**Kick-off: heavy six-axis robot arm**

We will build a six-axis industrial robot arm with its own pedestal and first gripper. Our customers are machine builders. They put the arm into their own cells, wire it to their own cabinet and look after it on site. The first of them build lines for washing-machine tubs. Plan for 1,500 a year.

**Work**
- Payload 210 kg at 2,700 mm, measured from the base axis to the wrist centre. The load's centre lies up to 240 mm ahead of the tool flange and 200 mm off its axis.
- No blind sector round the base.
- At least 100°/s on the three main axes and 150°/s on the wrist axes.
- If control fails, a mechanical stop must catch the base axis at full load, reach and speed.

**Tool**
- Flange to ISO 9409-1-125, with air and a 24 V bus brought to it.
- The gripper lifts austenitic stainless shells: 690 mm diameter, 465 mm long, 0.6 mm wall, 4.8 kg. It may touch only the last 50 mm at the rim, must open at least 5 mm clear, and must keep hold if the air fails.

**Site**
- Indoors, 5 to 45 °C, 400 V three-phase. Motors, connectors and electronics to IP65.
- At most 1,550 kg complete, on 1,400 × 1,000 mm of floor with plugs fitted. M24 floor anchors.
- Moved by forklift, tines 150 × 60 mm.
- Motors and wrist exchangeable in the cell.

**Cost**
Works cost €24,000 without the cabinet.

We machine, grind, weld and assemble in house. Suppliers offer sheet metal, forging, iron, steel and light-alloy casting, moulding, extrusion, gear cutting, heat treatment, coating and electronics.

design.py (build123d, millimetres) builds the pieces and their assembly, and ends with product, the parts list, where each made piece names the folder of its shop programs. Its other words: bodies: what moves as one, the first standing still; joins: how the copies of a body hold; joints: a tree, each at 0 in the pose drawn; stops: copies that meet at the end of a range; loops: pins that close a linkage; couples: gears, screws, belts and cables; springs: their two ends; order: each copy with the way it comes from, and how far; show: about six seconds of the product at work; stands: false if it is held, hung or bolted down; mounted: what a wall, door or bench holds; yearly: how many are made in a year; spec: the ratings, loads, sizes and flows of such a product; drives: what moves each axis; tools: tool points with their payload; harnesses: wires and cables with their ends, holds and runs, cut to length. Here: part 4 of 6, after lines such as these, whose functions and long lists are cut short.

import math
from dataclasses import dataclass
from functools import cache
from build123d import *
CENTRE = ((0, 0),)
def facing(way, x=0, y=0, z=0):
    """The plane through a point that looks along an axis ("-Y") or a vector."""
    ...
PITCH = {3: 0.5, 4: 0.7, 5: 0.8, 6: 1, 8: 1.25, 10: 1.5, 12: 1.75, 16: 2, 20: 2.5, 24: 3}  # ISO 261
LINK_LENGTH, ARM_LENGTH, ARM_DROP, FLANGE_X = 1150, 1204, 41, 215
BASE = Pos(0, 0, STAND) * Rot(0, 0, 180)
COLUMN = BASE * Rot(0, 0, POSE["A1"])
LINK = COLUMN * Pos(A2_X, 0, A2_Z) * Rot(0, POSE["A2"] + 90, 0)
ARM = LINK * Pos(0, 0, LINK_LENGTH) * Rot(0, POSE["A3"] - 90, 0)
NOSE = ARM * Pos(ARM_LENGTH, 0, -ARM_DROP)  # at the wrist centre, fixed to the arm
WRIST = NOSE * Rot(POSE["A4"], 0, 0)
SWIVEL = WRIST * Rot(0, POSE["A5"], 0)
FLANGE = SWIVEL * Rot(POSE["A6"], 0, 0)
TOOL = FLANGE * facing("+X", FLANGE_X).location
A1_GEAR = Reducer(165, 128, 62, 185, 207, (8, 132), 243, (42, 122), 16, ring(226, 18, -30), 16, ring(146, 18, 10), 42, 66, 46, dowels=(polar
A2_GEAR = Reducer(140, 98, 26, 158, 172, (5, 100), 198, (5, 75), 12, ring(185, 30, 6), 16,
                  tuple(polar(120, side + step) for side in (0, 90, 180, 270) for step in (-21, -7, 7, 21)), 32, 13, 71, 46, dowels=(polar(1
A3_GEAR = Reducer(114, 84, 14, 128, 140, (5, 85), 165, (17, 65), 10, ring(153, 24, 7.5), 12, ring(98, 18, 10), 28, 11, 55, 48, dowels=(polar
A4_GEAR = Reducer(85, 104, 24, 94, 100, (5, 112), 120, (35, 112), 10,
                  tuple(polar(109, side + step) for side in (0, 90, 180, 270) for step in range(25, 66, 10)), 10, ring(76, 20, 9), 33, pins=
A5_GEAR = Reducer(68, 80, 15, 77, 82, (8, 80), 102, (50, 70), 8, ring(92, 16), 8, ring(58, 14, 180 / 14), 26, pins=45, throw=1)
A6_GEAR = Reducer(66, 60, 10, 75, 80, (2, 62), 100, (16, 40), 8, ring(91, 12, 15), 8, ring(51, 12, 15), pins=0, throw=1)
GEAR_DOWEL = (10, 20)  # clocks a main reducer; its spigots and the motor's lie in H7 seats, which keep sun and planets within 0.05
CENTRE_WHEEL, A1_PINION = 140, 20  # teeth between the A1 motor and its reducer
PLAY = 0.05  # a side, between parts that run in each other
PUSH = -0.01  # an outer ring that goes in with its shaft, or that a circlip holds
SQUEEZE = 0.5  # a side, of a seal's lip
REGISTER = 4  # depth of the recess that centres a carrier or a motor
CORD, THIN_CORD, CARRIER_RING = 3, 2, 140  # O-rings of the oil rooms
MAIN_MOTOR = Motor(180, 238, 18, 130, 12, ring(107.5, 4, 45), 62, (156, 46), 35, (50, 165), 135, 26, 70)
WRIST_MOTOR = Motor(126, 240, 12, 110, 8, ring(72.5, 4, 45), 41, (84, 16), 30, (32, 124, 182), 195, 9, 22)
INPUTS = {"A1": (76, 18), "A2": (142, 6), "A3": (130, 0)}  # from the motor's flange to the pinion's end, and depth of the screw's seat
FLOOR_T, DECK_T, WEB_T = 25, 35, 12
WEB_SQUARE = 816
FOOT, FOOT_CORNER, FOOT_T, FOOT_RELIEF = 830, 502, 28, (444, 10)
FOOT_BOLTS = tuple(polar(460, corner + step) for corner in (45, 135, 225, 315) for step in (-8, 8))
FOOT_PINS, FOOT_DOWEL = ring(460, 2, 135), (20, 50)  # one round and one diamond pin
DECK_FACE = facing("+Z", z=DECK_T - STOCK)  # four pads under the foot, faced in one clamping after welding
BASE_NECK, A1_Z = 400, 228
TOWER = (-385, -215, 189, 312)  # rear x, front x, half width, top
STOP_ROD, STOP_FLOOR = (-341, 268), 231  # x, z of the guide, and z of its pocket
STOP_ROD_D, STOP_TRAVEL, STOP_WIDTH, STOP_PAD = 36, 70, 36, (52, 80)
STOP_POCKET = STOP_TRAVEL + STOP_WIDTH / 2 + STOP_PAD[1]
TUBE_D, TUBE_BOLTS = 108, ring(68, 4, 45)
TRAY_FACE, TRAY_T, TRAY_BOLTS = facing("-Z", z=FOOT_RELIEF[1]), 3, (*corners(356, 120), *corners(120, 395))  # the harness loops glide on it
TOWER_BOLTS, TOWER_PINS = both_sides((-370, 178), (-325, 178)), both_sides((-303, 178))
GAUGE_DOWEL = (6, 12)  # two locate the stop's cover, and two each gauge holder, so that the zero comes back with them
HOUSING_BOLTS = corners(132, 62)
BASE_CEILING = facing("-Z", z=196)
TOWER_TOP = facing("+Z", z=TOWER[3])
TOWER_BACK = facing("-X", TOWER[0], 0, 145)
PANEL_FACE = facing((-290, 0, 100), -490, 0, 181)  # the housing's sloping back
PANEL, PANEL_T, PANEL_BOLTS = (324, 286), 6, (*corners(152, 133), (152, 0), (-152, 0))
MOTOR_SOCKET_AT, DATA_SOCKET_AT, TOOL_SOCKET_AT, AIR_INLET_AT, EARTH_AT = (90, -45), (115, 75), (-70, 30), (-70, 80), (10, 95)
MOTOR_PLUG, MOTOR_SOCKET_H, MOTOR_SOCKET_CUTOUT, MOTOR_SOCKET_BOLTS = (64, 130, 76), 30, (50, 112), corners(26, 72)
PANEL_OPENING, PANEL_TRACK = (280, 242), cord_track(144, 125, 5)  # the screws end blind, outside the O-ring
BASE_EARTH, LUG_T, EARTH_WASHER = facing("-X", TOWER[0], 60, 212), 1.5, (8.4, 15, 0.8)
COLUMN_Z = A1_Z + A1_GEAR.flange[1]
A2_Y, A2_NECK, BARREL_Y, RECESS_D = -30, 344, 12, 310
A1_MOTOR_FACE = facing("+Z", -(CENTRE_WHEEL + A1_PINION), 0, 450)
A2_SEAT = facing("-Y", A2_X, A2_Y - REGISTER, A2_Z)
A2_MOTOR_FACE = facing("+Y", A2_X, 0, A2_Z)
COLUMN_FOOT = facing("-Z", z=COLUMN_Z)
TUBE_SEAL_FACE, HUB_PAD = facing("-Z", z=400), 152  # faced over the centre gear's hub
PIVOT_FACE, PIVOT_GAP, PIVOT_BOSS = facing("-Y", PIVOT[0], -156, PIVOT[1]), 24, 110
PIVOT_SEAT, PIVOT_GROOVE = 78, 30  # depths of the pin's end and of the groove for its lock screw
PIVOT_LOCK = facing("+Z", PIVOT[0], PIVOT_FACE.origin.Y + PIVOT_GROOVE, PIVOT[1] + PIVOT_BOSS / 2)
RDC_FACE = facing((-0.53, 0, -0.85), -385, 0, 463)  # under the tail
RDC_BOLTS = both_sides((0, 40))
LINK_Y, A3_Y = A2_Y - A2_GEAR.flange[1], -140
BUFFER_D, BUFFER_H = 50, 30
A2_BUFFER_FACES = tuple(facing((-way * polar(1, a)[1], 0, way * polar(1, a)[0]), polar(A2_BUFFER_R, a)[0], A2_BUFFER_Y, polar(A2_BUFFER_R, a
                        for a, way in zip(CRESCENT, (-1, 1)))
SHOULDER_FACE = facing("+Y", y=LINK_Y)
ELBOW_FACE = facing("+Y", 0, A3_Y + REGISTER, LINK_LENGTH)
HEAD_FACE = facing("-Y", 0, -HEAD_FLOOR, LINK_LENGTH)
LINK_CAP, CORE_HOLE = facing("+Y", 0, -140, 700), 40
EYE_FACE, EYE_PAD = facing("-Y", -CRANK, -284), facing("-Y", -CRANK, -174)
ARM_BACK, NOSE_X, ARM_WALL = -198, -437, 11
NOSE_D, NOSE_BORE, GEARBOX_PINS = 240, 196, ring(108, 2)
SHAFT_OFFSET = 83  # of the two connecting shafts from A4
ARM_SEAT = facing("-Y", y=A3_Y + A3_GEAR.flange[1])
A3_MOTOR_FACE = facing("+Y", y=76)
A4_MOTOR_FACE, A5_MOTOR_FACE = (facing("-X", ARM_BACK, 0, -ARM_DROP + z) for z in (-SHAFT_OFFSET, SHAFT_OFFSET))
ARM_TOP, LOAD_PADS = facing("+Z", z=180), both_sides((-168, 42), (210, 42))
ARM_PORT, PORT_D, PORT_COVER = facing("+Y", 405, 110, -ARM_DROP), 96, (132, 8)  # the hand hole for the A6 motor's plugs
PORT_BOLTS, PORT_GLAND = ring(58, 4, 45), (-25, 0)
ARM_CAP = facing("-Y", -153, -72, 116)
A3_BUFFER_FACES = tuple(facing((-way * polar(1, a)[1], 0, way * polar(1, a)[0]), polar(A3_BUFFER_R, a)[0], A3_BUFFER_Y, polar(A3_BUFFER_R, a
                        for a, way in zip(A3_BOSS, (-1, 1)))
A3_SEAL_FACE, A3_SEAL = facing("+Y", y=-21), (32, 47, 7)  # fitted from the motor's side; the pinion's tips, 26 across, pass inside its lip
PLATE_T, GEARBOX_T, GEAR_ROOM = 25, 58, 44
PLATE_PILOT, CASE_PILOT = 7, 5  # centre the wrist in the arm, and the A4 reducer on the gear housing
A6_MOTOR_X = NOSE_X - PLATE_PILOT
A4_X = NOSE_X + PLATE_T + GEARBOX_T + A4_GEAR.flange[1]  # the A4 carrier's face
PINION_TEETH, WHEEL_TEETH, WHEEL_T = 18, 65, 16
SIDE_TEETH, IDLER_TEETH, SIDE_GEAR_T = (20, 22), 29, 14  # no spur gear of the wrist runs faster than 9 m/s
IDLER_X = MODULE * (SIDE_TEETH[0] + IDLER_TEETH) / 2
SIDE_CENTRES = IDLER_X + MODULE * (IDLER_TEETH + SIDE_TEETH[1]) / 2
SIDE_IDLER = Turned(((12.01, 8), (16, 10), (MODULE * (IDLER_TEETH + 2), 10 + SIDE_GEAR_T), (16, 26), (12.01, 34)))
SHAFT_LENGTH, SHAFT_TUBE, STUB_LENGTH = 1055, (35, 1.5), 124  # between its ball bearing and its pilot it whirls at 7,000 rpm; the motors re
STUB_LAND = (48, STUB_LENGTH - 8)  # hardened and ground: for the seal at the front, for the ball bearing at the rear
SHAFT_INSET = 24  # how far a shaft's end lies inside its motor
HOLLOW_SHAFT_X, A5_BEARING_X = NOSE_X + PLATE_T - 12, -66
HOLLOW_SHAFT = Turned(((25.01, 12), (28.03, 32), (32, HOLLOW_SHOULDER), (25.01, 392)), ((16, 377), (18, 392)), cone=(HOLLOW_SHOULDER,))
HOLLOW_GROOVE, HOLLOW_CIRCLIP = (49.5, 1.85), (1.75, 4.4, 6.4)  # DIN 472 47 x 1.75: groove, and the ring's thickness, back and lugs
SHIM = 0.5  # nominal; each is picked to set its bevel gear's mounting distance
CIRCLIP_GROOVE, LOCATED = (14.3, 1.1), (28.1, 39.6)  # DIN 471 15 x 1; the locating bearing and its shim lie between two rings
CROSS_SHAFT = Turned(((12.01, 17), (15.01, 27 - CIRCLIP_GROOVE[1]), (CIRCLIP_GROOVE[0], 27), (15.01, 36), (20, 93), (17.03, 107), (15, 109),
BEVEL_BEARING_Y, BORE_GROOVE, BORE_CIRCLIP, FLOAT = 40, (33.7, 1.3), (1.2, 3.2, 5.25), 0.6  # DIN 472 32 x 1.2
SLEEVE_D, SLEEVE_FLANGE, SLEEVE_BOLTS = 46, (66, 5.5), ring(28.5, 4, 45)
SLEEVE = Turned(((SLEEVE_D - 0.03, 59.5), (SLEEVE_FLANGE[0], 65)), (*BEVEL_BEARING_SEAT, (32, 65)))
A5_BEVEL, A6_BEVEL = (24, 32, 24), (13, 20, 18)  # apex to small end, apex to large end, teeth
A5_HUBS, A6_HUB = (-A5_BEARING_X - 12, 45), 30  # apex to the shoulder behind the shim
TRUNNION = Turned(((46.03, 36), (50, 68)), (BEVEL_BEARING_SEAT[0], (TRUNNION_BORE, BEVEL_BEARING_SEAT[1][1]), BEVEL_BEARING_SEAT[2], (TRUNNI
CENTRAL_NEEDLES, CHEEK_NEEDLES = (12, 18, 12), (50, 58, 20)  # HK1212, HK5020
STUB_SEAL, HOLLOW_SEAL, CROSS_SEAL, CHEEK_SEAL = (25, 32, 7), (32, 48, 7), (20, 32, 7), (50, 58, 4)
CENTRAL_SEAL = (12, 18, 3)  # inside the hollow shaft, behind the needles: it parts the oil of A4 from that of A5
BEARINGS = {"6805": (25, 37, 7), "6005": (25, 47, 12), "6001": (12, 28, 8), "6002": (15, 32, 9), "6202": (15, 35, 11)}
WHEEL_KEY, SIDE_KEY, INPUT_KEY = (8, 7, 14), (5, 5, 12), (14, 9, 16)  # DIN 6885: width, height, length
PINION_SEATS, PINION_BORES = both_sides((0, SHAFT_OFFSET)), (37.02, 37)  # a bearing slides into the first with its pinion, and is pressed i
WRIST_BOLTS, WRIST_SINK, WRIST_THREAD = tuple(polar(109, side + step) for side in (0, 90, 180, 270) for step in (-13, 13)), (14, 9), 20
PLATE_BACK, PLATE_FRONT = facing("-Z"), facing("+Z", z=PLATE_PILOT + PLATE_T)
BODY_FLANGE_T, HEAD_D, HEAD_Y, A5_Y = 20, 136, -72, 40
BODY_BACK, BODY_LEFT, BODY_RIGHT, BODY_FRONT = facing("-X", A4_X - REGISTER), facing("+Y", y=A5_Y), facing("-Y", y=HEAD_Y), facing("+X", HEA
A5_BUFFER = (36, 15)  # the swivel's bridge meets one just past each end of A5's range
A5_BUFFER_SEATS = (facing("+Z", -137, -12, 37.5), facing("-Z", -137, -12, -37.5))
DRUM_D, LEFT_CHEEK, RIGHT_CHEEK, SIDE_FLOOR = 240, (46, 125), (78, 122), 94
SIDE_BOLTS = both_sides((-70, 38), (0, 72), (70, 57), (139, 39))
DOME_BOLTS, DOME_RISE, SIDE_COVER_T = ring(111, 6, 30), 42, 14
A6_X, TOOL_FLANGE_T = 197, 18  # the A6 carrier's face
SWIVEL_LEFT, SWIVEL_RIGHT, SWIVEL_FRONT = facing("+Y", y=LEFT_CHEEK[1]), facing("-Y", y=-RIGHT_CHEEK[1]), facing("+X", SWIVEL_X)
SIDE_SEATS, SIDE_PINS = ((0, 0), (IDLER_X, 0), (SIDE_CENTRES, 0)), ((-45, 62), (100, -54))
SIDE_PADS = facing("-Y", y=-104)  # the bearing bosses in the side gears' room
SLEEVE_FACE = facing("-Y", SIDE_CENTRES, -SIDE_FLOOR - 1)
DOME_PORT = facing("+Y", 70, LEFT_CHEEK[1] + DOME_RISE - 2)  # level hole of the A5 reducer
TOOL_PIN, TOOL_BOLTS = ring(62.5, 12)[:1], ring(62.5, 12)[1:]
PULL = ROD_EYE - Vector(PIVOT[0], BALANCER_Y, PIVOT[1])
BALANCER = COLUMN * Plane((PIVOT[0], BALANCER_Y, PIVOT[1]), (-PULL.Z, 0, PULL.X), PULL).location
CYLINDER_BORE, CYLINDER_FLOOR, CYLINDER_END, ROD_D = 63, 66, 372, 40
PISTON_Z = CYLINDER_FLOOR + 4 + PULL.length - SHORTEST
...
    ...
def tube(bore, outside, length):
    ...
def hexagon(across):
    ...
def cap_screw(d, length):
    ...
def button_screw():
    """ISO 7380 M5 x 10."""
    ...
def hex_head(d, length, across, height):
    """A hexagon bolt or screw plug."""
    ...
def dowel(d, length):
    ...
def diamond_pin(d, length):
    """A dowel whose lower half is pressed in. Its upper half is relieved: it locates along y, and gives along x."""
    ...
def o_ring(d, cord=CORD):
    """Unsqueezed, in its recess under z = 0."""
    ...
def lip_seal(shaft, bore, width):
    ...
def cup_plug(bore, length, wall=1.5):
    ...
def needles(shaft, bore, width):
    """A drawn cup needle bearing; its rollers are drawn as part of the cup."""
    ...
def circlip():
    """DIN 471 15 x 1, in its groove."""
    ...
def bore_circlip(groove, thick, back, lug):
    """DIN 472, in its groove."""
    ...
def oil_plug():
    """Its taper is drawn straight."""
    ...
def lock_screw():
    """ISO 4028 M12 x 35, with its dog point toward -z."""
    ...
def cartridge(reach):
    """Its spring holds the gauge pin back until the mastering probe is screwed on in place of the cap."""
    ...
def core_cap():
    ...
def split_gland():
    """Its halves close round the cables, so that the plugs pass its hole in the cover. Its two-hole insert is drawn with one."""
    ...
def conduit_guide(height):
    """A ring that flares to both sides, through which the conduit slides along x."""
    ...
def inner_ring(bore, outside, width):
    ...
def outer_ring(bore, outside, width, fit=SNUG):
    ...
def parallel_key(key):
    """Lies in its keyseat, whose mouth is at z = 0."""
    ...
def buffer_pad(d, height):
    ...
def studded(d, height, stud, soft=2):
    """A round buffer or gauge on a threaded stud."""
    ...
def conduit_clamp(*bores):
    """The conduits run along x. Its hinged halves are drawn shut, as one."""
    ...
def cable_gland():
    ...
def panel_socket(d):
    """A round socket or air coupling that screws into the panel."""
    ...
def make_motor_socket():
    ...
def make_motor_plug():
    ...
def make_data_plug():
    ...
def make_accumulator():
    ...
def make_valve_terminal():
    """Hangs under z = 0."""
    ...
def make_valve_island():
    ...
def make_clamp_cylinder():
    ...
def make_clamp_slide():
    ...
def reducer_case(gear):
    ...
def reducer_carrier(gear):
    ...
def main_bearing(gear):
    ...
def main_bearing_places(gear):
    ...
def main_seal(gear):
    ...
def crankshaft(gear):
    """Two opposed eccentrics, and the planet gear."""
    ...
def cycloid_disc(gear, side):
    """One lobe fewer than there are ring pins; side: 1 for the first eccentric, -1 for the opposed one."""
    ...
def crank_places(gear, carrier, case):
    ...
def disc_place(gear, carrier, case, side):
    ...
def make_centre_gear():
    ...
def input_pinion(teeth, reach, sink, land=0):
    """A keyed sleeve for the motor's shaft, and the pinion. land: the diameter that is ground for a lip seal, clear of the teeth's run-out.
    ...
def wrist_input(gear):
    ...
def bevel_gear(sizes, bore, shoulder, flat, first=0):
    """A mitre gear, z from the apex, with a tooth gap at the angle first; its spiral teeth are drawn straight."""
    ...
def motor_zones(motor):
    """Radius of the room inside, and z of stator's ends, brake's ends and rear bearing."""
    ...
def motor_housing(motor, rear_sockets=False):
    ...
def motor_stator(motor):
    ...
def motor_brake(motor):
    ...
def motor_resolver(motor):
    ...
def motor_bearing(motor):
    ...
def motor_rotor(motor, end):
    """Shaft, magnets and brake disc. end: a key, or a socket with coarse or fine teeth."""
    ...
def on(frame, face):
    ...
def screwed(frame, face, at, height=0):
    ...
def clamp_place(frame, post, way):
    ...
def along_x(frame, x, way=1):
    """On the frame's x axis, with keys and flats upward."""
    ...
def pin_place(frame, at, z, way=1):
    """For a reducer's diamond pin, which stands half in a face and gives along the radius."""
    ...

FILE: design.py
def toward(other, place):
    """For the diamond pin of a pair, which gives along the line to the round one."""
    to = (place.inverse() * other).position
    return place * Rot(0, 0, math.degrees(math.atan2(to.Y, to.X)))


def mesh_turn(place, mate, teeth):
    """How far a mitre gear is turned so that its teeth meet the gaps of its mate."""
    ways = [(a.inverse() * b).z_axis.direction for a, b in ((place, mate), (mate, place))]
    return (sum(math.degrees(math.atan2(v.Y, v.X)) for v in ways) + 180 / teeth) % (360 / teeth)


UP, DOWN = facing("+Z"), facing("-Z")
A1_CARRIER, A1_CASE = BASE * Pos(0, 0, A1_Z), COLUMN * Pos(0, 0, A1_Z)
A2_CARRIER, A2_CASE = on(COLUMN, A2_SEAT.offset(-REGISTER)), on(LINK, facing("-Y", y=A2_Y))
A3_CARRIER, A3_CASE = on(LINK, ELBOW_FACE.offset(-REGISTER)), on(ARM, facing("+Y", y=A3_Y))
A4_CARRIER, A4_CASE = along_x(WRIST, A4_X, -1), along_x(NOSE, A4_X, -1)
A5_CARRIER, A5_CASE = on(WRIST, BODY_LEFT), on(SWIVEL, BODY_LEFT)
A6_CARRIER, A6_CASE = on(FLANGE, facing("-X", A6_X)), on(SWIVEL, facing("-X", A6_X))
MAIN_GEARS = {"A1": (A1_GEAR, A1_CARRIER, A1_CASE), "A2": (A2_GEAR, A2_CARRIER, A2_CASE), "A3": (A3_GEAR, A3_CARRIER, A3_CASE)}
CYCLOIDS = {**MAIN_GEARS, "A4": (A4_GEAR, A4_CARRIER, A4_CASE), "A5": (A5_GEAR, A5_CARRIER, A5_CASE)}
MAIN_MOTORS = (on(COLUMN, A1_MOTOR_FACE) * Rot(0, 0, 180), on(COLUMN, A2_MOTOR_FACE) * Rot(0, 0, 180), on(ARM, A3_MOTOR_FACE) * Rot(0, 0, 180))
INPUT_SCREWS = [on(motor, facing("-Z", z=sink - reach)) for motor, (reach, sink) in zip(MAIN_MOTORS, INPUTS.values())]
WRIST_MOTORS = (on(ARM, A4_MOTOR_FACE), on(ARM, A5_MOTOR_FACE), on(NOSE, facing("-X", A6_MOTOR_X)))
PLATE_PLACE = on(NOSE, facing("+X", A6_MOTOR_X))
# The two wrist drive lines are turned so that a gap of each pinion meets a tooth of its wheel.
DRIVE_LINES = (NOSE * Pos(0, 0, -SHAFT_OFFSET), NOSE * Pos(0, 0, SHAFT_OFFSET) * Rot(180 / PINION_TEETH, 0, 0))
SHAFT_START = ARM_BACK - ARM_LENGTH - SHAFT_INSET
STEADY_BEARINGS = [along_x(line, SHAFT_START + STUB_LAND[1], -1) for line in DRIVE_LINES]
PINION_X = (NOSE_X + PLATE_T - 7, NOSE_X + PLATE_T + GEAR_ROOM + 7)
PINION_BEARINGS = [along_x(line, x, way) for x, way in zip(PINION_X, (1, -1)) for line in DRIVE_LINES]
HOLLOW_SHAFT_BEARINGS = (along_x(NOSE, HOLLOW_SHAFT_X), along_x(NOSE, A5_BEARING_X))
CROSS_LINES = (on(SWIVEL, facing("-Y")), on(SWIVEL, facing("-Y", SIDE_CENTRES)) * Rot(0, 0, 180 / SIDE_TEETH[1]))
IDLER_LINE = on(SWIVEL, facing("-Y", IDLER_X))
SIDE_GEAR_Y = A6_BEVEL[0] + dict(CROSS_SHAFT.outer)[CROSS_SEAL[0]]
IDLER = IDLER_LINE * Pos(0, 0, SIDE_GEAR_Y - SIDE_IDLER.outer[1][1])
SIDE_BEARINGS = [*(line * Pos(0, 0, RIGHT_CHEEK[1]) for line in (*CROSS_LINES, IDLER_LINE)), IDLER]
A5_BEVELS = (along_x(NOSE, 0, -1), on(WRIST, facing("+Y")))
CENTRAL_LINE, A6_LINE = (place * Rot(0, 0, mesh_turn(place, mate, A6_BEVEL[2])) for place, mate in zip((along_x(NOSE, 0, -1), along_x(SWIVEL, SIDE_CENTRES)), CROSS_LINES))
A6_BEVELS = (CENTRAL_LINE, *CROSS_LINES, A6_LINE)
CENTRAL = CENTRAL_LINE * Pos(0, 0, SHAFT_INSET - A6_MOTOR_X) * Rot(180, 0, 0)
HOLDERS = (BASE * Pos(-A1_HOLDER_R, 0, TOWER[3] + STOP_COVER_T) * Rot(0, 0, -90), on(SWIVEL, facing("+X", A6_X - A6_GEAR.flange[0], A6_HOLDER_R)) * Rot(0, 0, -90))
DECK_PINS = screwed(BASE, UP, FOOT_PINS, -28)
GAUGE_PINS = [screwed(BASE, TOWER_TOP, TOWER_PINS, -GAUGE_DOWEL[1] / 2), *(screwed(holder, DOWN, HOLDER_PINS, -GAUGE_DOWEL[1] / 2) for holder in HOLDERS)]
SIDE_COVER_PINS = screwed(SWIVEL, SWIVEL_RIGHT, SIDE_PINS, -10)  # of each pair, one pin is round and one a diamond
CARTRIDGES = [on(frame, GAUGES[axis]) for axis, frame in (("A1", HOLDERS[0]), ("A3", LINK), ("A4", WRIST), ("A5", SWIVEL), ("A6", HOLDERS[1]))]
OIL_PLUGS = [on(frame, face) for frame, face in zip((COLUMN, BASE, *(frame for frame in (LINK, ARM, NOSE, WRIST, SWIVEL) for _ in range(2))), sum(OIL_PORTS.values(), ()))]
OIL_PLUGS.append(on(SWIVEL, DOME_PORT))
PORT = on(ARM, ARM_PORT)
PANEL_PLACE = on(BASE, PANEL_FACE)
MOTOR_SOCKET = PANEL_PLACE * Pos(*MOTOR_SOCKET_AT, PANEL_T)
EARTH_PADS = (PANEL_PLACE * Pos(*EARTH_AT) * Rot(180, 0, 0), on(BASE, BASE_EARTH), PANEL_PLACE * Pos(*EARTH_AT, PANEL_T))  # masked, and left bare
STOP_LINE = on(BASE, facing("+Y", STOP_ROD[0], 0, STOP_ROD[1]))
EYE = BALANCER * Pos(0, 0, PULL.length)
RDC = on(COLUMN, RDC_FACE)
HOSE_BOX = on(ARM, ARM_TOP)
ROD_BLOCKS = [HOSE_BOX * Pos(x, 0, BOX_FLOOR_T) for x in ROD_BLOCK_X]
RETURN_LINE = on(HOSE_BOX, facing("+X", RETURN_X[0], -ROD_Y, BOX_FLOOR_T + ROD_Z))
SLIDER_PLACE = HOSE_BOX * Pos(RETURN_X[0] + SLIDER[0] / 2, 0, BOX_FLOOR_T + SLIDER_LIFT)
COLUMN_CLAMPS = [clamp_place(COLUMN, post, way) for post, way in zip(COLUMN_POSTS, COLUMN_POST_WAYS)]
LINK_CLAMPS = [clamp_place(LINK, post, (-0.3 if post is INNER_POST else 0, 0, 1)) for post in LINK_POSTS]
ARM_CLAMPS = [clamp_place(ARM, post, (0, 4, 3)) for post in ARM_POSTS]
BASE_CLAMP = clamp_place(BASE, BASE_POST, (1, 0, 0))
CABLE_CLIPS = [clamp_place(ARM, post, (-1, 0, 0)) for post in SIDE_POSTS]
HOSE_CLIPS = [clamp_place(HOSE_BOX, facing("+Z", *BOX_CLAMP, BOX_FLOOR_T), (-1, 0, 0)), clamp_place(SWIVEL, SWIVEL_POST, (4, -3, 0)),
              *(clamp_place(TOOL * Rot(0, 0, angle), facing("-Z", r, 0, ADAPTER_H), way) for (r, angle), way in ((HOSE_ENTRY, (0, 1, 0)), (HOSE_LUG, (1, 1, 0)))),
              SLIDER_PLACE * Pos(0, HOSE_Y, SLIDER[2])]
CLAMPS = [TOOL * Rot(0, 0, angle) * Pos(CLAMP_X, 0, STAR_TOP) for angle in CLAMP_ANGLES]
FINGERS = [clamp * Rot(0, 0, side) * Pos(JAW_X, 0) for side in (180, 0) for clamp in CLAMPS]  # inside the shell, then outside
ISLAND_PLACE = TOOL * Pos(*ISLAND_AT, STAR_TOP)

if __name__ == "__main__":
    assembly = Compound(children=[
        Rot(0, 0, 180) * make_floor_plate(),  # Floor plate-1
        *[on(Rot(0, 0, 90 * k), facing("-Y", y=WEB_T - WEB_SQUARE / 2)) * make_pedestal_web() for k in range(4)],  # Pedestal web
        BASE * Pos(0, 0, -DECK_FACE.origin.Z) * make_pedestal_deck(),  # Pedestal deck-1
        BASE * make_base(),  # Base-1
        DECK_PINS[0] * dowel(*FOOT_DOWEL),  # Foot pin-1
        toward(*DECK_PINS) * diamond_pin(*FOOT_DOWEL),  # Foot diamond pin-1
        *[at * tube(25, 44, 4) for at in screwed(BASE, UP, FOOT_BOLTS, FOOT_T)],  # Foot washer
        *[at * hex_head(24, 65, 36, 15) for at in screwed(BASE, UP, FOOT_BOLTS, FOOT_T + 4)],  # Foot bolt
        BASE * Pos(0, 0, BASE_CEILING.origin.Z - 8) * make_cable_tube(),  # Cable tube-1
        *[at * cap_screw(6, 20) for at in screwed(BASE, BASE_CEILING, TUBE_BOLTS, 8)],  # Tube screw
        on(BASE, TRAY_FACE) * make_cable_tray(),  # Cable tray-1
        *[at * button_screw() for at in screwed(BASE, TRAY_FACE, TRAY_BOLTS, TRAY_T)],  # Tray screw
        STOP_LINE * Pos(0, 0, -TOWER[2]) * make_stop_guide(),  # Stop guide-1
        STOP_LINE * Pos(-STOP_EYE, 0, -STOP_WIDTH / 2) * make_trailing_stop(),  # Trailing stop-1
        *[STOP_LINE * Rot(side, 0, 0) * Pos(0, 0, -STOP_POCKET) * make_a1_buffer() for side in (0, 180)],  # A1 buffer
        on(BASE, TOWER_TOP) * make_stop_cover(),  # Stop cover-1
        *[at * cap_screw(8, 20) for at in screwed(BASE, TOWER_TOP, TOWER_BOLTS, STOP_COVER_T)],  # Stop cover screw
        *[at * make_gauge_holder() for at in HOLDERS],  # Gauge holder
        *[pair[0] * dowel(*GAUGE_DOWEL) for pair in GAUGE_PINS],  # Gauge pin
        *[toward(*pair) * diamond_pin(*GAUGE_DOWEL) for pair in GAUGE_PINS],  # Gauge diamond pin
        *[at * cap_screw(8, 35) for at in screwed(HOLDERS[0], UP, HOLDER_BOLTS, GAUGE_HOLDER[2])],  # A1 holder screw
        BASE * make_connector_housing(),  # Connector housing-1
        *[at * cap_screw(8, 25) for at in screwed(BASE, TOWER_BACK, HOUSING_BOLTS, 10)],  # Housing screw
        PANEL_PLACE * lid_o_ring(PANEL_TRACK, CORD),  # Panel O-ring-1
        PANEL_PLACE * make_connector_panel(),  # Connector panel-1
        *[at * cap_screw(5, 16) for at in screwed(PANEL_PLACE, UP, PANEL_BOLTS, PANEL_T)],  # Panel screw
        MOTOR_SOCKET * make_motor_socket(),  # Motor socket-1
        *[at * cap_screw(5, 12) for at in screwed(MOTOR_SOCKET, UP, MOTOR_SOCKET_BOLTS, 5)],  # Socket screw
        MOTOR_SOCKET * Pos(0, 0, MOTOR_SOCKET_H) * make_motor_plug(),  # Motor plug-1
        *[at * panel_socket(20) for at in screwed(PANEL_PLACE, UP, (DATA_SOCKET_AT, TOOL_SOCKET_AT), PANEL_T)],  # Round socket
        PANEL_PLACE * Pos(*DATA_SOCKET_AT, PANEL_T + 22) * make_data_plug(),  # Data plug-1
        PANEL_PLACE * Pos(*AIR_INLET_AT, PANEL_T) * panel_socket(16),  # Air inlet-1

        *[at * tube(*EARTH_WASHER) for at in EARTH_PADS],  # Earth washer
        EARTH_PADS[0] * Pos(0, 0, EARTH_WASHER[2] + LUG_T) * cap_screw(8, 20),  # Earth screw-1
        EARTH_PADS[1] * Pos(0, 0, EARTH_WASHER[2] + LUG_T) * cap_screw(8, 16),  # Bonding screw-1
        EARTH_PADS[2] * Pos(0, 0, EARTH_WASHER[2] + LUG_T) * plate(hexagon(13), 6.8, (8, CENTRE)),  # Earth nut-1

        A1_CARRIER * reducer_carrier(A1_GEAR),  # A1 carrier-1
        A1_CASE * reducer_case(A1_GEAR),  # A1 case-1
        *[A1_CASE * at * main_bearing(A1_GEAR) for at in main_bearing_places(A1_GEAR)],  # A1 main bearing
        A1_CASE * main_seal(A1_GEAR),  # A1 seal-1
        *[at * crankshaft(A1_GEAR) for at in crank_places(*CYCLOIDS["A1"])],  # A1 crankshaft
        disc_place(*CYCLOIDS["A1"], 1) * cycloid_disc(A1_GEAR, 1),  # A1 first disc-1
        disc_place(*CYCLOIDS["A1"], -1) * cycloid_disc(A1_GEAR, -1),  # A1 second disc-1
        A1_CARRIER * make_centre_gear(),  # A1 centre gear-1
        MAIN_MOTORS[0] * input_pinion(A1_PINION, *INPUTS["A1"]),  # A1 input-1
        INPUT_SCREWS[0] * cap_screw(6, 20),  # A1 input screw-1
        *[at * cap_screw(16, 60) for at in screwed(BASE, BASE_CEILING, A1_GEAR.carrier_bolts)],  # A1 carrier screw
        *[at * cap_screw(16, 100) for at in screwed(COLUMN * Rot(180, 0, 0), UP, [(x, -y) for x, y in A1_GEAR.case_bolts[len(DOG_BOLTS):]], -DOG_FACE.origin.Z)],  # A1 case screw
        COLUMN * make_stop_dog(),  # Stop dog-1
        *[at * dowel(16, sum(DOG_STUD[:2])) for at in screwed(COLUMN, UP, DOG_BOLTS, COLUMN_Z - DOG_STUD[0])],  # Dog screw
        *[at * plate(hexagon(24), 14.8, (16, CENTRE)) for at in screwed(COLUMN, DOG_NUT_FACE, DOG_BOLTS)],  # Dog nut
        COLUMN * make_column(),  # Column-1
        *[pin_place(carrier, gear.dowels[0], 0) * diamond_pin(*GEAR_DOWEL) for gear, carrier, _ in MAIN_GEARS.values()],  # Carrier pin
        *[pin_place(case, gear.dowels[1], gear.flange[1], -1) * diamond_pin(*GEAR_DOWEL) for gear, _, case in MAIN_GEARS.values()],  # Case pin
        on(BASE, BASE_CEILING) * o_ring(TUBE_D),  # Tube O-ring-1
        *[at * o_ring(CARRIER_RING + 2) for at in (A1_CARRIER, A2_CARRIER)],  # Carrier O-ring
        *[at * o_ring(MAIN_MOTOR.pilot, THIN_CORD) for at in MAIN_MOTORS[:2]],  # Motor O-ring
        on(COLUMN, COLUMN_FOOT) * o_ring(2 * A1_GEAR.body),  # A1 O-ring-1
        on(LINK, SHOULDER_FACE) * o_ring(2 * A2_GEAR.body),  # A2 O-ring-1
        on(ARM, ARM_SEAT) * o_ring(2 * A3_GEAR.body),  # A3 O-ring-1
        on(COLUMN, TUBE_SEAL_FACE.offset(-12)) * lip_seal(TUBE_D, 130, 12),  # Tube seal-1
        *[at * motor_housing(MAIN_MOTOR) for at in MAIN_MOTORS],  # Main motor
        *[at * motor_stator(MAIN_MOTOR) for at in MAIN_MOTORS],  # Main stator
        *[at * motor_rotor(MAIN_MOTOR, "key") for at in MAIN_MOTORS],  # Main rotor
        *[at * motor_brake(MAIN_MOTOR) for at in MAIN_MOTORS],  # Main brake
        *[at * motor_resolver(MAIN_MOTOR) for at in MAIN_MOTORS],  # Main resolver
        *[at * Pos(0, 0, z) * motor_bearing(MAIN_MOTOR) for z in (0, motor_zones(MAIN_MOTOR)[-1]) for at in MAIN_MOTORS],  # Main rotor bearing

        RDC * make_converter_box(),  # Converter box-1
        *[at * cap_screw(6, 16) for at in screwed(RDC, UP, RDC_BOLTS, RDC_WALL)],  # Converter box screw
        RDC * Pos(*BOARD_AT) * make_converter_board(),  # Converter board-1
        *[at * cap_screw(3, 8) for at in screwed(RDC, UP, BOARD_POSTS, BOARD_AT[2] + BOARD_T)],  # Board screw
        *[at * cable_gland() for at in screwed(RDC, RDC_ENTRY, RDC_PORTS)],  # Cable gland
        on(RDC, RDC_TOP) * lid_o_ring(LID_TRACK, LID_CORD),  # Lid O-ring-1
        on(RDC, RDC_TOP) * make_converter_lid(),  # Converter lid-1
        *[at * cap_screw(4, 12) for at in screwed(RDC, RDC_TOP, RDC_LID_BOLTS, RDC_LID_T)],  # Lid screw

        A2_CARRIER * reducer_carrier(A2_GEAR),  # A2 carrier-1
        A2_CASE * reducer_case(A2_GEAR),  # A2 case-1
        *[A2_CASE * at * main_bearing(A2_GEAR) for at in main_bearing_places(A2_GEAR)],  # A2 main bearing
        A2_CASE * main_seal(A2_GEAR),  # A2 seal-1
        *[at * crankshaft(A2_GEAR) for at in crank_places(*CYCLOIDS["A2"])],  # A2 crankshaft
        disc_place(*CYCLOIDS["A2"], 1) * cycloid_disc(A2_GEAR, 1),  # A2 first disc-1
        disc_place(*CYCLOIDS["A2"], -1) * cycloid_disc(A2_GEAR, -1),  # A2 second disc-1
        MAIN_MOTORS[1] * input_pinion(A2_GEAR.sun, *INPUTS["A2"]),  # A2 input-1
        *[at * cap_screw(6, 100) for at in INPUT_SCREWS[1:]],  # Input screw
        *[at * cap_screw(16, 55) for at in screwed(COLUMN, A2_MOTOR_FACE, A2_GEAR.carrier_bolts)],  # A2 carrier screw
        *[at * cap_screw(12, 90) for at in screwed(A2_CASE, DOWN, A2_GEAR.case_bolts, -A2_GEAR.flange[0])],  # A2 case screw
        LINK * make_link_arm(),  # Link arm-1
        *[on(LINK, face) * studded(BUFFER_D, BUFFER_H, POST_STUD, 5) for face in A2_BUFFER_FACES],  # A2 buffer

        BALANCER * make_balance_cylinder(),  # Balance cylinder-1
        BALANCER * Pos(0, 0, PISTON_Z) * make_piston(),  # Piston-1
        BALANCER * Pos(0, 0, PISTON_Z + 12) * tube(SEAL_GROOVE, CYLINDER_BORE + 2 * SQUEEZE, 8),  # Piston seal-1
        *[BALANCER * Pos(0, 0, PISTON_Z + z) * tube(GUIDE_GROOVE, CYLINDER_BORE - PLAY, 6) for _, z in PISTON.outer[:5:4]],  # Piston guide
        BALANCER * Pos(0, 0, PISTON_Z) * make_piston_rod(),  # Piston rod-1
        BALANCER * Pos(0, 0, PISTON_Z + PISTON_T) * o_ring(PISTON_RING),  # Piston O-ring-1
        BALANCER * Pos(0, 0, CYLINDER_END - 3.85) * o_ring(GLAND_GROOVE - 0.7),  # Gland O-ring-1
        BALANCER * Pos(0, 0, CYLINDER_END - 20) * make_rod_gland(),  # Rod gland-1
        BALANCER * Pos(0, 0, CYLINDER_END - 20 + GLAND_BORE[0][1]) * tube(ROD_D - 3 * SQUEEZE, 50, 8),  # Rod seal-1
        BALANCER * Pos(0, 0, CYLINDER_END - 20 + GLAND_BORE[2][1]) * tube(ROD_D + 2 * PLAY, 45, 15),  # Rod guide-1
        BALANCER * Pos(0, 0, CYLINDER_END - 20 + GLAND_BORE[4][1]) * lip_seal(ROD_D, 50, 5),  # Rod wiper-1
        *[at * cap_screw(8, 25) for at in screwed(BALANCER, CYLINDER_FACE, GLAND_BOLTS, 12)],  # Gland screw
        *[at * make_accumulator() for at in screwed(BALANCER, ACCUMULATOR_PORTS.face, ACCUMULATOR_PORTS.at)],  # Accumulator
        on(BALANCER, GALLERY_ENDS[0]) * hex_head(10, 10, 17, 16),  # Filling valve-1
        on(BALANCER, GALLERY_ENDS[1]) * hex_head(10, 10, 17, 6),  # Bursting disc-1
        on(BALANCER, GAUGE_FACE) * studded(42, 22, (10, 10)),  # Pressure gauge-1
        on(BALANCER, BREATHER) * hex_head(6, 6, 12, 12),  # Breather-1
        EYE * make_rod_eye(),  # Rod eye-1
        on(EYE, facing("+Y", y=-EYE_BEARING[2] / 2)) * outer_ring(*EYE_BEARING, ROLLER_FIT),  # Eye bearing outer-1
        on(EYE, facing("+Y", y=-EYE_BEARING[2] / 2)) * inner_ring(*EYE_BEARING),  # Eye bearing inner-1
        on(LINK, EYE_FACE) * Rot(180, 0, 0) * make_eye_pin(),  # Eye pin-1
        on(LINK, EYE_PAD) * make_eye_spacer(),  # Eye spacer-1
        on(COLUMN, PIVOT_FACE.offset(PIVOT_GAP)) * outer_ring(*PIVOT_BEARING, ROLLER_FIT),  # Pivot bearing outer-1
        on(COLUMN, PIVOT_FACE.offset(PIVOT_GAP)) * inner_ring(*PIVOT_BEARING),  # Pivot bearing inner-1
        on(COLUMN, PIVOT_FACE.offset(-PIVOT_SEAT)) * make_pivot_pin(),  # Pivot pin-1
        on(COLUMN, PIVOT_LOCK.offset(-0.5)) * lock_screw(),  # Pivot lock screw-1
        on(COLUMN, PIVOT_FACE) * make_pivot_spacer(),  # Pivot spacer-1

        A3_CARRIER * reducer_carrier(A3_GEAR),  # A3 carrier-1
        A3_CASE * reducer_case(A3_GEAR),  # A3 case-1
        *[A3_CASE * at * main_bearing(A3_GEAR) for at in main_bearing_places(A3_GEAR)],  # A3 main bearing
        A3_CASE * main_seal(A3_GEAR),  # A3 seal-1
        *[at * crankshaft(A3_GEAR) for at in crank_places(*CYCLOIDS["A3"])],  # A3 crankshaft
        disc_place(*CYCLOIDS["A3"], 1) * cycloid_disc(A3_GEAR, 1),  # A3 first disc-1
        disc_place(*CYCLOIDS["A3"], -1) * cycloid_disc(A3_GEAR, -1),  # A3 second disc-1
        MAIN_MOTORS[2] * input_pinion(A3_GEAR.sun, *INPUTS["A3"], A3_SEAL[0]),  # A3 input-1
        on(ARM, A3_SEAL_FACE.offset(-A3_SEAL[2])) * lip_seal(*A3_SEAL),  # A3 input seal-1
        *[at * cap_screw(12, 50) for at in screwed(LINK, HEAD_FACE, A3_GEAR.carrier_bolts)],  # A3 carrier screw
        *[at * cap_screw(10, 65) for at in screwed(A3_CASE, DOWN, A3_GEAR.case_bolts, -A3_GEAR.flange[0])],  # A3 case screw
        *[at * cap_screw(12, 35) for motor in MAIN_MOTORS for at in screwed(motor, UP, MAIN_MOTOR.bolts, MAIN_MOTOR.flange)],  # Main motor screw
        ARM * make_arm(),  # Arm-1
        *[on(ARM, face) * studded(BUFFER_D, BUFFER_H, POST_STUD, 5) for face in A3_BUFFER_FACES],  # A3 buffer
        *[at * core_cap() for at in (on(ARM, ARM_CAP), on(LINK, LINK_CAP))],  # Core cap
        PORT * make_port_cover(),  # Port cover-1
        *[at * cap_screw(6, 16) for at in screwed(PORT, UP, PORT_BOLTS, PORT_COVER[1])],  # Port screw
        PORT * Pos(*PORT_GLAND, PORT_COVER[1]) * split_gland(),  # Port gland-1

        *[at * motor_housing(WRIST_MOTOR) for at in WRIST_MOTORS[:2]],  # Wrist motor
        WRIST_MOTORS[2] * motor_housing(WRIST_MOTOR, True),  # A6 motor-1
        *[along_x(line, ARM_BACK - ARM_LENGTH, -1) * motor_rotor(WRIST_MOTOR, "teeth") for line in DRIVE_LINES],  # Wrist rotor
        CENTRAL_LINE * Pos(0, 0, -A6_MOTOR_X) * motor_rotor(WRIST_MOTOR, "fine teeth"),  # A6 rotor-1
        *[at * motor_stator(WRIST_MOTOR) for at in WRIST_MOTORS],  # Wrist stator
        *[at * motor_brake(WRIST_MOTOR) for at in WRIST_MOTORS],  # Wrist brake
        *[at * motor_resolver(WRIST_MOTOR) for at in WRIST_MOTORS],  # Wrist resolver
        *[at * Pos(0, 0, z) * motor_bearing(WRIST_MOTOR) for z in (0, motor_zones(WRIST_MOTOR)[-1]) for at in WRIST_MOTORS],  # Wrist rotor bearing
        *[at * cap_screw(8, 25) for motor in WRIST_MOTORS for at in screwed(motor, UP, WRIST_MOTOR.bolts, WRIST_MOTOR.flange)],  # Wrist motor screw
        *[along_x(line, SHAFT_START + STUB_LENGTH) * make_shaft_tube() for line in DRIVE_LINES],  # Shaft tube
        *[along_x(line, SHAFT_START + x, way) * make_shaft_stub() for x, way in ((0, 1), (SHAFT_LENGTH, -1)) for line in DRIVE_LINES],  # Shaft stub
        *[along_x(line, SHAFT_START, -1) * make_shaft_spring() for line in DRIVE_LINES],  # Shaft spring
        *[at * outer_ring(*BEARINGS["6005"], PUSH) for at in STEADY_BEARINGS],  # Steady bearing outer
        *[at * inner_ring(*BEARINGS["6005"]) for at in STEADY_BEARINGS],  # Steady bearing inner
        PLATE_PLACE * make_motor_plate(),  # Motor plate-1
        WRIST_MOTORS[2] * o_ring(WRIST_MOTOR.pilot, THIN_CORD),  # A6 O-ring-1
        *[at * lip_seal(*STUB_SEAL) for at in screwed(PLATE_PLACE, PLATE_FRONT, PINION_SEATS, -17)],  # Stub seal
        NOSE * make_gear_housing(),  # Gear housing-1
        *[at * dowel(8, 50) for at in screwed(PLATE_PLACE, PLATE_FRONT, GEARBOX_PINS, -38)],  # Gear housing pin
        *[at * cap_screw(8, 90) for at in screwed(PLATE_PLACE, PLATE_BACK, WRIST_BOLTS, -PLATE_PILOT - WRIST_SINK[1])],  # Wrist screw
        along_x(DRIVE_LINES[0], PINION_X[1], -1) * make_wrist_pinion(),  # Wrist pinion-1
        along_x(DRIVE_LINES[1], PINION_X[0]) * make_wrist_pinion(),  # Wrist pinion-2
        *[at * outer_ring(*BEARINGS["6805"]) for at in PINION_BEARINGS],  # Pinion bearing outer
        *[at * inner_ring(*BEARINGS["6805"]) for at in PINION_BEARINGS],  # Pinion bearing inner
        along_x(NOSE, A4_X - A4_GEAR.flange[1] - 18 - WHEEL_T) * make_a4_wheel(),  # A4 wheel-1
        along_x(NOSE, HOLLOW_SHAFT_X + 16) * make_a5_wheel(),  # A5 wheel-1
        along_x(NOSE, HOLLOW_SHAFT_X) * make_hollow_shaft(),  # Hollow shaft-1
        on(along_x(NOSE, HOLLOW_SHAFT_X), hollow_shaft_cuts()[0].face) * parallel_key(WHEEL_KEY),  # Wheel key-1
        *[at * outer_ring(*BEARINGS["6005"], PUSH) for at in HOLLOW_SHAFT_BEARINGS],  # Hollow shaft bearing outer
        *[at * inner_ring(*BEARINGS["6005"]) for at in HOLLOW_SHAFT_BEARINGS],  # Hollow shaft bearing inner
        along_x(WRIST, -A5_HUBS[0]) * bore_circlip(HOLLOW_GROOVE[0], *HOLLOW_CIRCLIP),  # Hollow shaft circlip-1
        A4_CARRIER * lip_seal(*HOLLOW_SEAL),  # Hollow shaft seal-1
        CENTRAL * make_central_shaft(),  # Central shaft-1
        along_x(NOSE, HOLLOW_SHAFT_X + HOLLOW_SHAFT.bore[0][1]) * lip_seal(*CENTRAL_SEAL),  # Central seal-1
        along_x(NOSE, HOLLOW_SHAFT_X + HOLLOW_SHAFT.bore[0][1] + CENTRAL_SEAL[2]) * needles(*CENTRAL_NEEDLES),  # Central needle bearing-1
        CENTRAL * Pos(0, 0, LOCATED[0]) * outer_ring(*BEARINGS["6202"], PUSH),  # Locating bearing outer-1
        CENTRAL * Pos(0, 0, LOCATED[0]) * inner_ring(*BEARINGS["6202"]),  # Locating bearing inner-1
        CENTRAL * Pos(0, 0, LOCATED[1] - SHIM) * tube(15, 21, SHIM),  # Central shim-1
        *[CENTRAL * Pos(0, 0, z) * circlip() for z in (LOCATED[0] - 1, LOCATED[1])],  # Central circlip

        A4_CARRIER * reducer_carrier(A4_GEAR),  # A4 carrier-1
        A4_CASE * reducer_case(A4_GEAR),  # A4 case-1
        *[A4_CASE * at * main_bearing(A4_GEAR) for at in main_bearing_places(A4_GEAR)],  # A4 main bearing
        A4_CASE * main_seal(A4_GEAR),  # A4 seal-1
        disc_place(*CYCLOIDS["A4"], 1) * cycloid_disc(A4_GEAR, 1),  # A4 first disc-1
        disc_place(*CYCLOIDS["A4"], -1) * cycloid_disc(A4_GEAR, -1),  # A4 second disc-1
        along_x(NOSE, A4_X, -1) * wrist_input(A4_GEAR),  # A4 input-1
        *[at * cap_screw(10, 40) for at in screwed(A4_CARRIER, DOWN, A4_GEAR.carrier_bolts, BODY_FLANGE_T)],  # A4 carrier screw
        *[at * cap_screw(10, 180) for at in screwed(A4_CASE, DOWN, A4_GEAR.case_bolts, -A4_GEAR.flange[0])],  # A4 case screw
        WRIST * make_wrist_body(),  # Wrist body-1
        along_x(WRIST, 52) * cup_plug(47, 10),  # Sealing cap-1
        *[on(WRIST, face) * buffer_pad(*A5_BUFFER) for face in A5_BUFFER_SEATS],  # A5 buffer
        A5_BEVELS[0] * bevel_gear(A5_BEVEL, 25, A5_HUBS[0], 47, mesh_turn(*A5_BEVELS, A5_BEVEL[2])),  # A5 bevel pinion-1
        A5_BEVELS[1] * bevel_gear(A5_BEVEL, 20, A5_HUBS[1], A5_HUBS[1]),  # A5 bevel wheel-1
        *[at * bevel_gear(A6_BEVEL, 12, A6_HUB, A6_HUB) for at in A6_BEVELS],  # A6 bevel gear
        A5_BEVELS[0] * Pos(0, 0, A5_HUBS[0] - SHIM) * tube(25.1, 31, SHIM),  # A5 pinion shim-1
        A5_BEVELS[1] * Pos(0, 0, A5_HUBS[1] - SHIM) * tube(20.1, 28, SHIM),  # A5 wheel shim-1
        *[at * Pos(0, 0, A6_HUB - SHIM) * tube(12.1, 18, SHIM) for at in A6_BEVELS[1:]],  # A6 shim

        A5_CARRIER * reducer_carrier(A5_GEAR),  # A5 carrier-1
        A5_CASE * reducer_case(A5_GEAR),  # A5 case-1
        *[A5_CASE * at * main_bearing(A5_GEAR) for at in main_bearing_places(A5_GEAR)],  # A5 main bearing
        A5_CASE * main_seal(A5_GEAR),  # A5 seal-1
        disc_place(*CYCLOIDS["A5"], 1) * cycloid_disc(A5_GEAR, 1),  # A5 first disc-1
        disc_place(*CYCLOIDS["A5"], -1) * cycloid_disc(A5_GEAR, -1),  # A5 second disc-1
        A5_CARRIER * wrist_input(A5_GEAR),  # A5 input-1
        *[at * cap_screw(8, 90) for at in screwed(A5_CARRIER, UP, A5_GEAR.carrier_bolts, A5_GEAR.height)],  # A5 carrier screw
        *[at * cap_screw(8, 40) for at in screwed(A5_CASE, UP, A5_GEAR.case_bolts, A5_GEAR.flange[1])],  # A5 case screw
        SWIVEL * make_swivel_housing(),  # Swivel housing-1
        SWIVEL * make_dome_cover(),  # Dome cover-1
        *[at * cap_screw(5, 16) for at in screwed(SWIVEL, SWIVEL_LEFT, DOME_BOLTS, 6)],  # Dome screw
        *[line * Pos(0, 0, A6_BEVEL[0]) * make_cross_shaft() for line in CROSS_LINES],  # Cross shaft
        *[on(line * Pos(0, 0, A6_BEVEL[0]), cross_shaft_cuts()[0].face) * parallel_key(SIDE_KEY) for line in CROSS_LINES],  # Side key
        *[line * Pos(0, 0, BEVEL_BEARING_Y) * outer_ring(*BEARINGS["6002"], PUSH) for line in CROSS_LINES],  # Bevel bearing outer
        *[line * Pos(0, 0, BEVEL_BEARING_Y) * inner_ring(*BEARINGS["6002"]) for line in CROSS_LINES],  # Bevel bearing inner
        *[line * Pos(0, 0, BEVEL_BEARING_Y - 1) * circlip() for line in CROSS_LINES],  # Cross circlip
        *[line * Pos(0, 0, BEVEL_BEARING_Y + BEARINGS["6002"][2]) * bore_circlip(BORE_GROOVE[0], *BORE_CIRCLIP) for line in CROSS_LINES],  # Bore circlip
        on(SWIVEL, SLEEVE_FACE) * make_sleeve_shim(),  # Sleeve shim-1
        on(SWIVEL, SLEEVE_FACE.offset(SHIM - SLEEVE.outer[0][1])) * make_bearing_sleeve(),  # Bearing sleeve-1
        *[at * cap_screw(4, 16) for at in screwed(SWIVEL, SLEEVE_FACE, SLEEVE_BOLTS, SHIM + SLEEVE_FLANGE[1])],  # Sleeve screw
        on(WRIST, BODY_RIGHT.offset(-TRUNNION.outer[0][1])) * make_trunnion(),  # Trunnion-1
        on(WRIST, SIDE_PADS.offset(-CROSS_SEAL[2] - 1)) * lip_seal(*CROSS_SEAL),  # Cross shaft seal-1
        on(SWIVEL, SIDE_PADS.offset(-CHEEK_NEEDLES[2])) * needles(*CHEEK_NEEDLES),  # Cheek needle bearing-1
        on(SWIVEL, SIDE_PADS.offset(-CHEEK_NEEDLES[2] - CHEEK_SEAL[2])) * lip_seal(*CHEEK_SEAL),  # Cheek seal-1
        CROSS_LINES[0] * Pos(0, 0, SIDE_GEAR_Y) * make_side_pinion(),  # Side pinion-1
        IDLER * make_side_idler(),  # Side idler-1
        CROSS_LINES[1] * Pos(0, 0, SIDE_GEAR_Y) * make_side_wheel(),  # Side wheel-1
        *[at * outer_ring(*BEARINGS["6001"], PUSH) for at in SIDE_BEARINGS],  # Side bearing outer
        *[at * inner_ring(*BEARINGS["6001"]) for at in SIDE_BEARINGS],  # Side bearing inner
        SIDE_COVER_PINS[0] * dowel(6, 16),  # Side cover pin-1
        toward(*SIDE_COVER_PINS) * diamond_pin(6, 16),  # Side diamond pin-1
        SWIVEL * make_side_cover(),  # Side cover-1
        *[at * cap_screw(6, 20) for at in screwed(SWIVEL, SWIVEL_RIGHT, SIDE_BOLTS, SIDE_COVER_T - 6)],  # Side cover screw

        A6_CARRIER * reducer_carrier(A6_GEAR),  # A6 carrier-1
        A6_CASE * reducer_case(A6_GEAR),  # A6 case-1
        *[A6_CASE * at * main_bearing(A6_GEAR) for at in main_bearing_places(A6_GEAR)],  # A6 main bearing
        A6_CASE * main_seal(A6_GEAR),  # A6 seal-1
        A6_LINE * Pos(0, 0, A6_X - SIDE_CENTRES) * Rot(180, 0, 0) * wrist_input(A6_GEAR),  # A6 input-1
        *[at * cap_screw(8, 25) for at in screwed(A6_CARRIER, DOWN, A6_GEAR.carrier_bolts, TOOL_FLANGE_T - 9)],  # A6 carrier screw
        *[at * cap_screw(8, 40) for at in screwed(A6_CASE, DOWN, A6_GEAR.case_bolts[1:-1], -A6_GEAR.flange[0])],  # A6 case screw

        *[at * cap_screw(8, 65) for at in screwed(HOLDERS[1], UP, HOLDER_BOLTS, GAUGE_HOLDER[2])],  # A6 holder screw
        TOOL * Pos(0, 0, -TOOL_FLANGE_T) * make_tool_flange(),  # Tool flange-1

        *[at * oil_plug() for at in OIL_PLUGS],  # Oil plug
        *[at * cartridge(GAUGE_REACH) for at in CARTRIDGES],  # Mastering cartridge
        on(LINK, GAUGES["A2"]) * cartridge(LONG_GAUGE_REACH),  # A2 mastering cartridge-1
        BASE_CLAMP * conduit_clamp(*BASE_BORES),  # Base clamp-1
        *[at * conduit_clamp(CLAMP_BORE, CLAMP_BORE) for at in COLUMN_CLAMPS],  # Twin clamp
        *[at * conduit_clamp(CLAMP_BORE) for at in LINK_CLAMPS + ARM_CLAMPS],  # Conduit clamp
        *[at * conduit_clamp(CLIP_BORE) for at in CABLE_CLIPS],  # Cable clip
        *[at * conduit_clamp(HOSE_BORE) for at in HOSE_CLIPS],  # Hose clip
        HOSE_BOX * make_box_floor(),  # Box floor-1
        *[at * cap_screw(12, 25) for at in screwed(HOSE_BOX, UP, LOAD_PADS, BOX_FLOOR_T)],  # Box screw
        *[at * make_box_post() for at in screwed(HOSE_BOX, UP, BOX_POSTS, BOX_FLOOR_T)],  # Box post
        *[at * Rot(180, 0, 0) * cap_screw(8, 20) for at in screwed(HOSE_BOX, UP, FLOOR_BOLTS)],  # Post screw
        *[at * make_rod_block() for at in ROD_BLOCKS],  # Rod block
        RETURN_LINE * Pos(0, 0, -ROD_SOCKET) * make_return_rod(),  # Return rod-1
        SLIDER_PLACE * make_hose_slider(),  # Hose slider-1
        RETURN_LINE * Pos(0, 0, SLIDER[0]) * make_return_spring(),  # Return spring-1
        HOSE_BOX * Pos(*RETURN_STOP, BOX_FLOOR_T) * studded(*RETURN_BUFFER, RETURN_BUFFER_STUD),  # Return buffer-1
        ROD_BLOCKS[1] * Pos(0, HOSE_Y, ROD_BLOCK[2]) * conduit_guide(CLAMP_HEIGHT - 1),  # Outlet guide-1
        on(ARM, NOSE_POST) * conduit_guide(NOSE_GUIDE_H),  # Nose guide-1
        HOSE_BOX * Pos(0, 0, BOX_FLOOR_T + BOX_HEIGHT) * make_box_hood(),  # Box hood-1
        *[at * cap_screw(8, 16) for at in screwed(HOSE_BOX, UP, BOX_POSTS, BOX_FLOOR_T + BOX_HEIGHT + HOOD_T)],  # Hood screw
        HOSE_BOX * Pos(*TERMINAL_AT) * make_valve_terminal(),  # Valve terminal-1
        *[at * cap_screw(8, 20) for at in screwed(HOSE_BOX * Pos(*TERMINAL_AT), UP, TERMINAL_BOLTS, BOX_FLOOR_T)],  # Terminal screw

        TOOL * Pos(*TOOL_PIN[0], -12) * diamond_pin(10, 24),  # Tool pin-1
        TOOL * Pos(0, 0, -ADAPTER_SPIGOT) * make_gripper_adapter(),  # Gripper adapter-1
        TOOL * Pos(0, 0, ADAPTER_H) * make_gripper_star(),  # Gripper star-1
        *[at * cap_screw(10, 80) for at in screwed(TOOL, UP, TOOL_BOLTS, STAR_TOP)],  # Tool screw
        *[at * make_clamp_cylinder() for at in CLAMPS],  # Clamp cylinder
        *[at * make_clamp_slide() for at in FINGERS],  # Clamp slide
        *[at * Pos(0, 0, SLIDE_TOP) * make_gripper_jaw() for at in FINGERS],  # Gripper jaw
        *[on(at * Pos(0, 0, SLIDE_TOP), PAD_FACE) * studded(*PAD, PAD_STUD) for at in FINGERS],  # Jaw pad
        *[at * cap_screw(6, 50) for finger in FINGERS for at in screwed(finger, UP, JAW_BOLTS, SLIDE_TOP + JAW_SEAT)],  # Jaw screw
        ISLAND_PLACE * make_valve_island(),  # Valve island-1
        *[at * Rot(180, 0, 0) * cap_screw(8, 25) for at in screwed(TOOL, UP, star_bolts(), ADAPTER_H)],  # Star screw
        TOOL * Pos(0, 0, SHELL_Z) * tube(SHELL_D - 2 * SHELL_T, SHELL_D, SHELL_LENGTH),  # Shell-1
    ])


# ================================================================ parts list
ORANGE, BLACK, BLUE = "#f4511e paint", "#2b2e33 paint", "#2478bd paint"
IRON, ALLOY, STEEL, BAR_ALLOY = "ductile iron", "aluminium A356", "mild steel S235", "aluminium 6061-T6"
TEMPERED, CASE_STEEL, SHEET_ALLOY, ACETAL = "alloy steel 42CrMo4", "case-hardening steel 16MnCr5", "aluminium 5052-H32", "acetal (POM)"
CRUSH_ALLOY, SHIM_STEEL = "aluminium 6063-T6", "stainless steel 304"
pieces, bodies, copies = {}, {"base": []}, {}


def part(name, body, count, **facts):
    """Lists a piece. body: the one that carries all its copies, or one for each copy."""
    carriers = [body] * count if isinstance(body, str) else body
    pieces[name], copies[name] = facts, [f"{name}-{k + 1}" for k in range(len(carriers))]
    for copy, carrier in zip(copies[name], carriers):
        bodies.setdefault(carrier, []).append(copy)


def made(name, body, material, finish, count=1, **more):
    part(name, body, count, folder=name.lower().replace(" ", "_"), material=material, finish=finish, **more)


def bought(name, body, what, count=1, **more):
    part(name, body, count, bought=what, **more)


def screws(name, body, d, length, count=1, finish="blackened steel"):
    """Class 12.9, torqued, with thread locker."""
    bought(name, body, f"ISO4762 M{d}x{length}", count, finish=finish)


def bearing(name, what, outer, inner):
    """Open where it runs in oil. Balls, rollers and seals are drawn as part of the outer ring."""
    bought(f"{name} outer", outer, what, finish="steel")
    bought(f"{name} inner", inner, what, finish="steel")


def diamond_pins(name, body, d, length, grams):
    bought(name, body, f"diamond locating pin {d} x {length}, hardened", finish="steel", grams=grams)


def thread(male, d, start, end, pitch=None):
    return {"male": male, "d": d, "pitch": pitch or PITCH[d], "from": list(start), "to": list(end)}


def stud(d, length, pitch=None):
    return [thread(True, d, (0, 0, 0), (0, 0, -length), pitch)]


def nuts(d, at, depth):
    return [thread(False, d, (x, y, 0), (x, y, depth)) for x, y in at]


RUBBER = {"material": "rubber FKM", "finish": "black rubber"}
made("Floor plate", "base", STEEL, BLUE)
made("Pedestal web", "base", STEEL, BLUE, 4)
made("Pedestal deck", "base", STEEL, BLUE)
made("Base", "base", IRON, BLACK)
bought("Foot pin", "base", "ISO2338 20x50")
diamond_pins("Foot diamond pin", "base", *FOOT_DOWEL, grams=100)
bought("Foot washer", "base", "ISO7089 M24", 8)
bought("Foot bolt", "base", "ISO4017 M24x65", 8)
made("Cable tube", "base", BAR_ALLOY, "aluminium")
screws("Tube screw", "base", 6, 20, 4)
made("Cable tray", "base", SHEET_ALLOY, BLACK)
bought("Tray screw", "base", "ISO7380 M5x10", len(TRAY_BOLTS))
made("Stop guide", "base", TEMPERED, "steel")
made("Trailing stop", "trailing stop", TEMPERED, "blackened steel")
made("A1 buffer", "base", CRUSH_ALLOY, "aluminium", 2)
made("Stop cover", "base", STEEL, BLACK)
screws("Stop cover screw", "base", 8, 20, 4)
made("Gauge holder", ["base", "swivel"], BAR_ALLOY, "aluminium")
bought("Gauge pin", ["base", "base", "swivel"], "ISO2338 6x12")
diamond_pins("Gauge diamond pin", ["base", "base", "swivel"], *GAUGE_DOWEL, grams=2)
screws("A1 holder screw", "base", 8, 35, 2)
screws("A6 holder screw", "swivel", 8, 65, 2)
made("Connector housing", "base", ALLOY, BLACK)  # bedded on sealant, which is not drawn
screws("Housing screw", "base", 8, 25, 4)
made("Connector panel", "base", STEEL, BLACK)
screws("Panel screw", "base", 5, 16, 6)
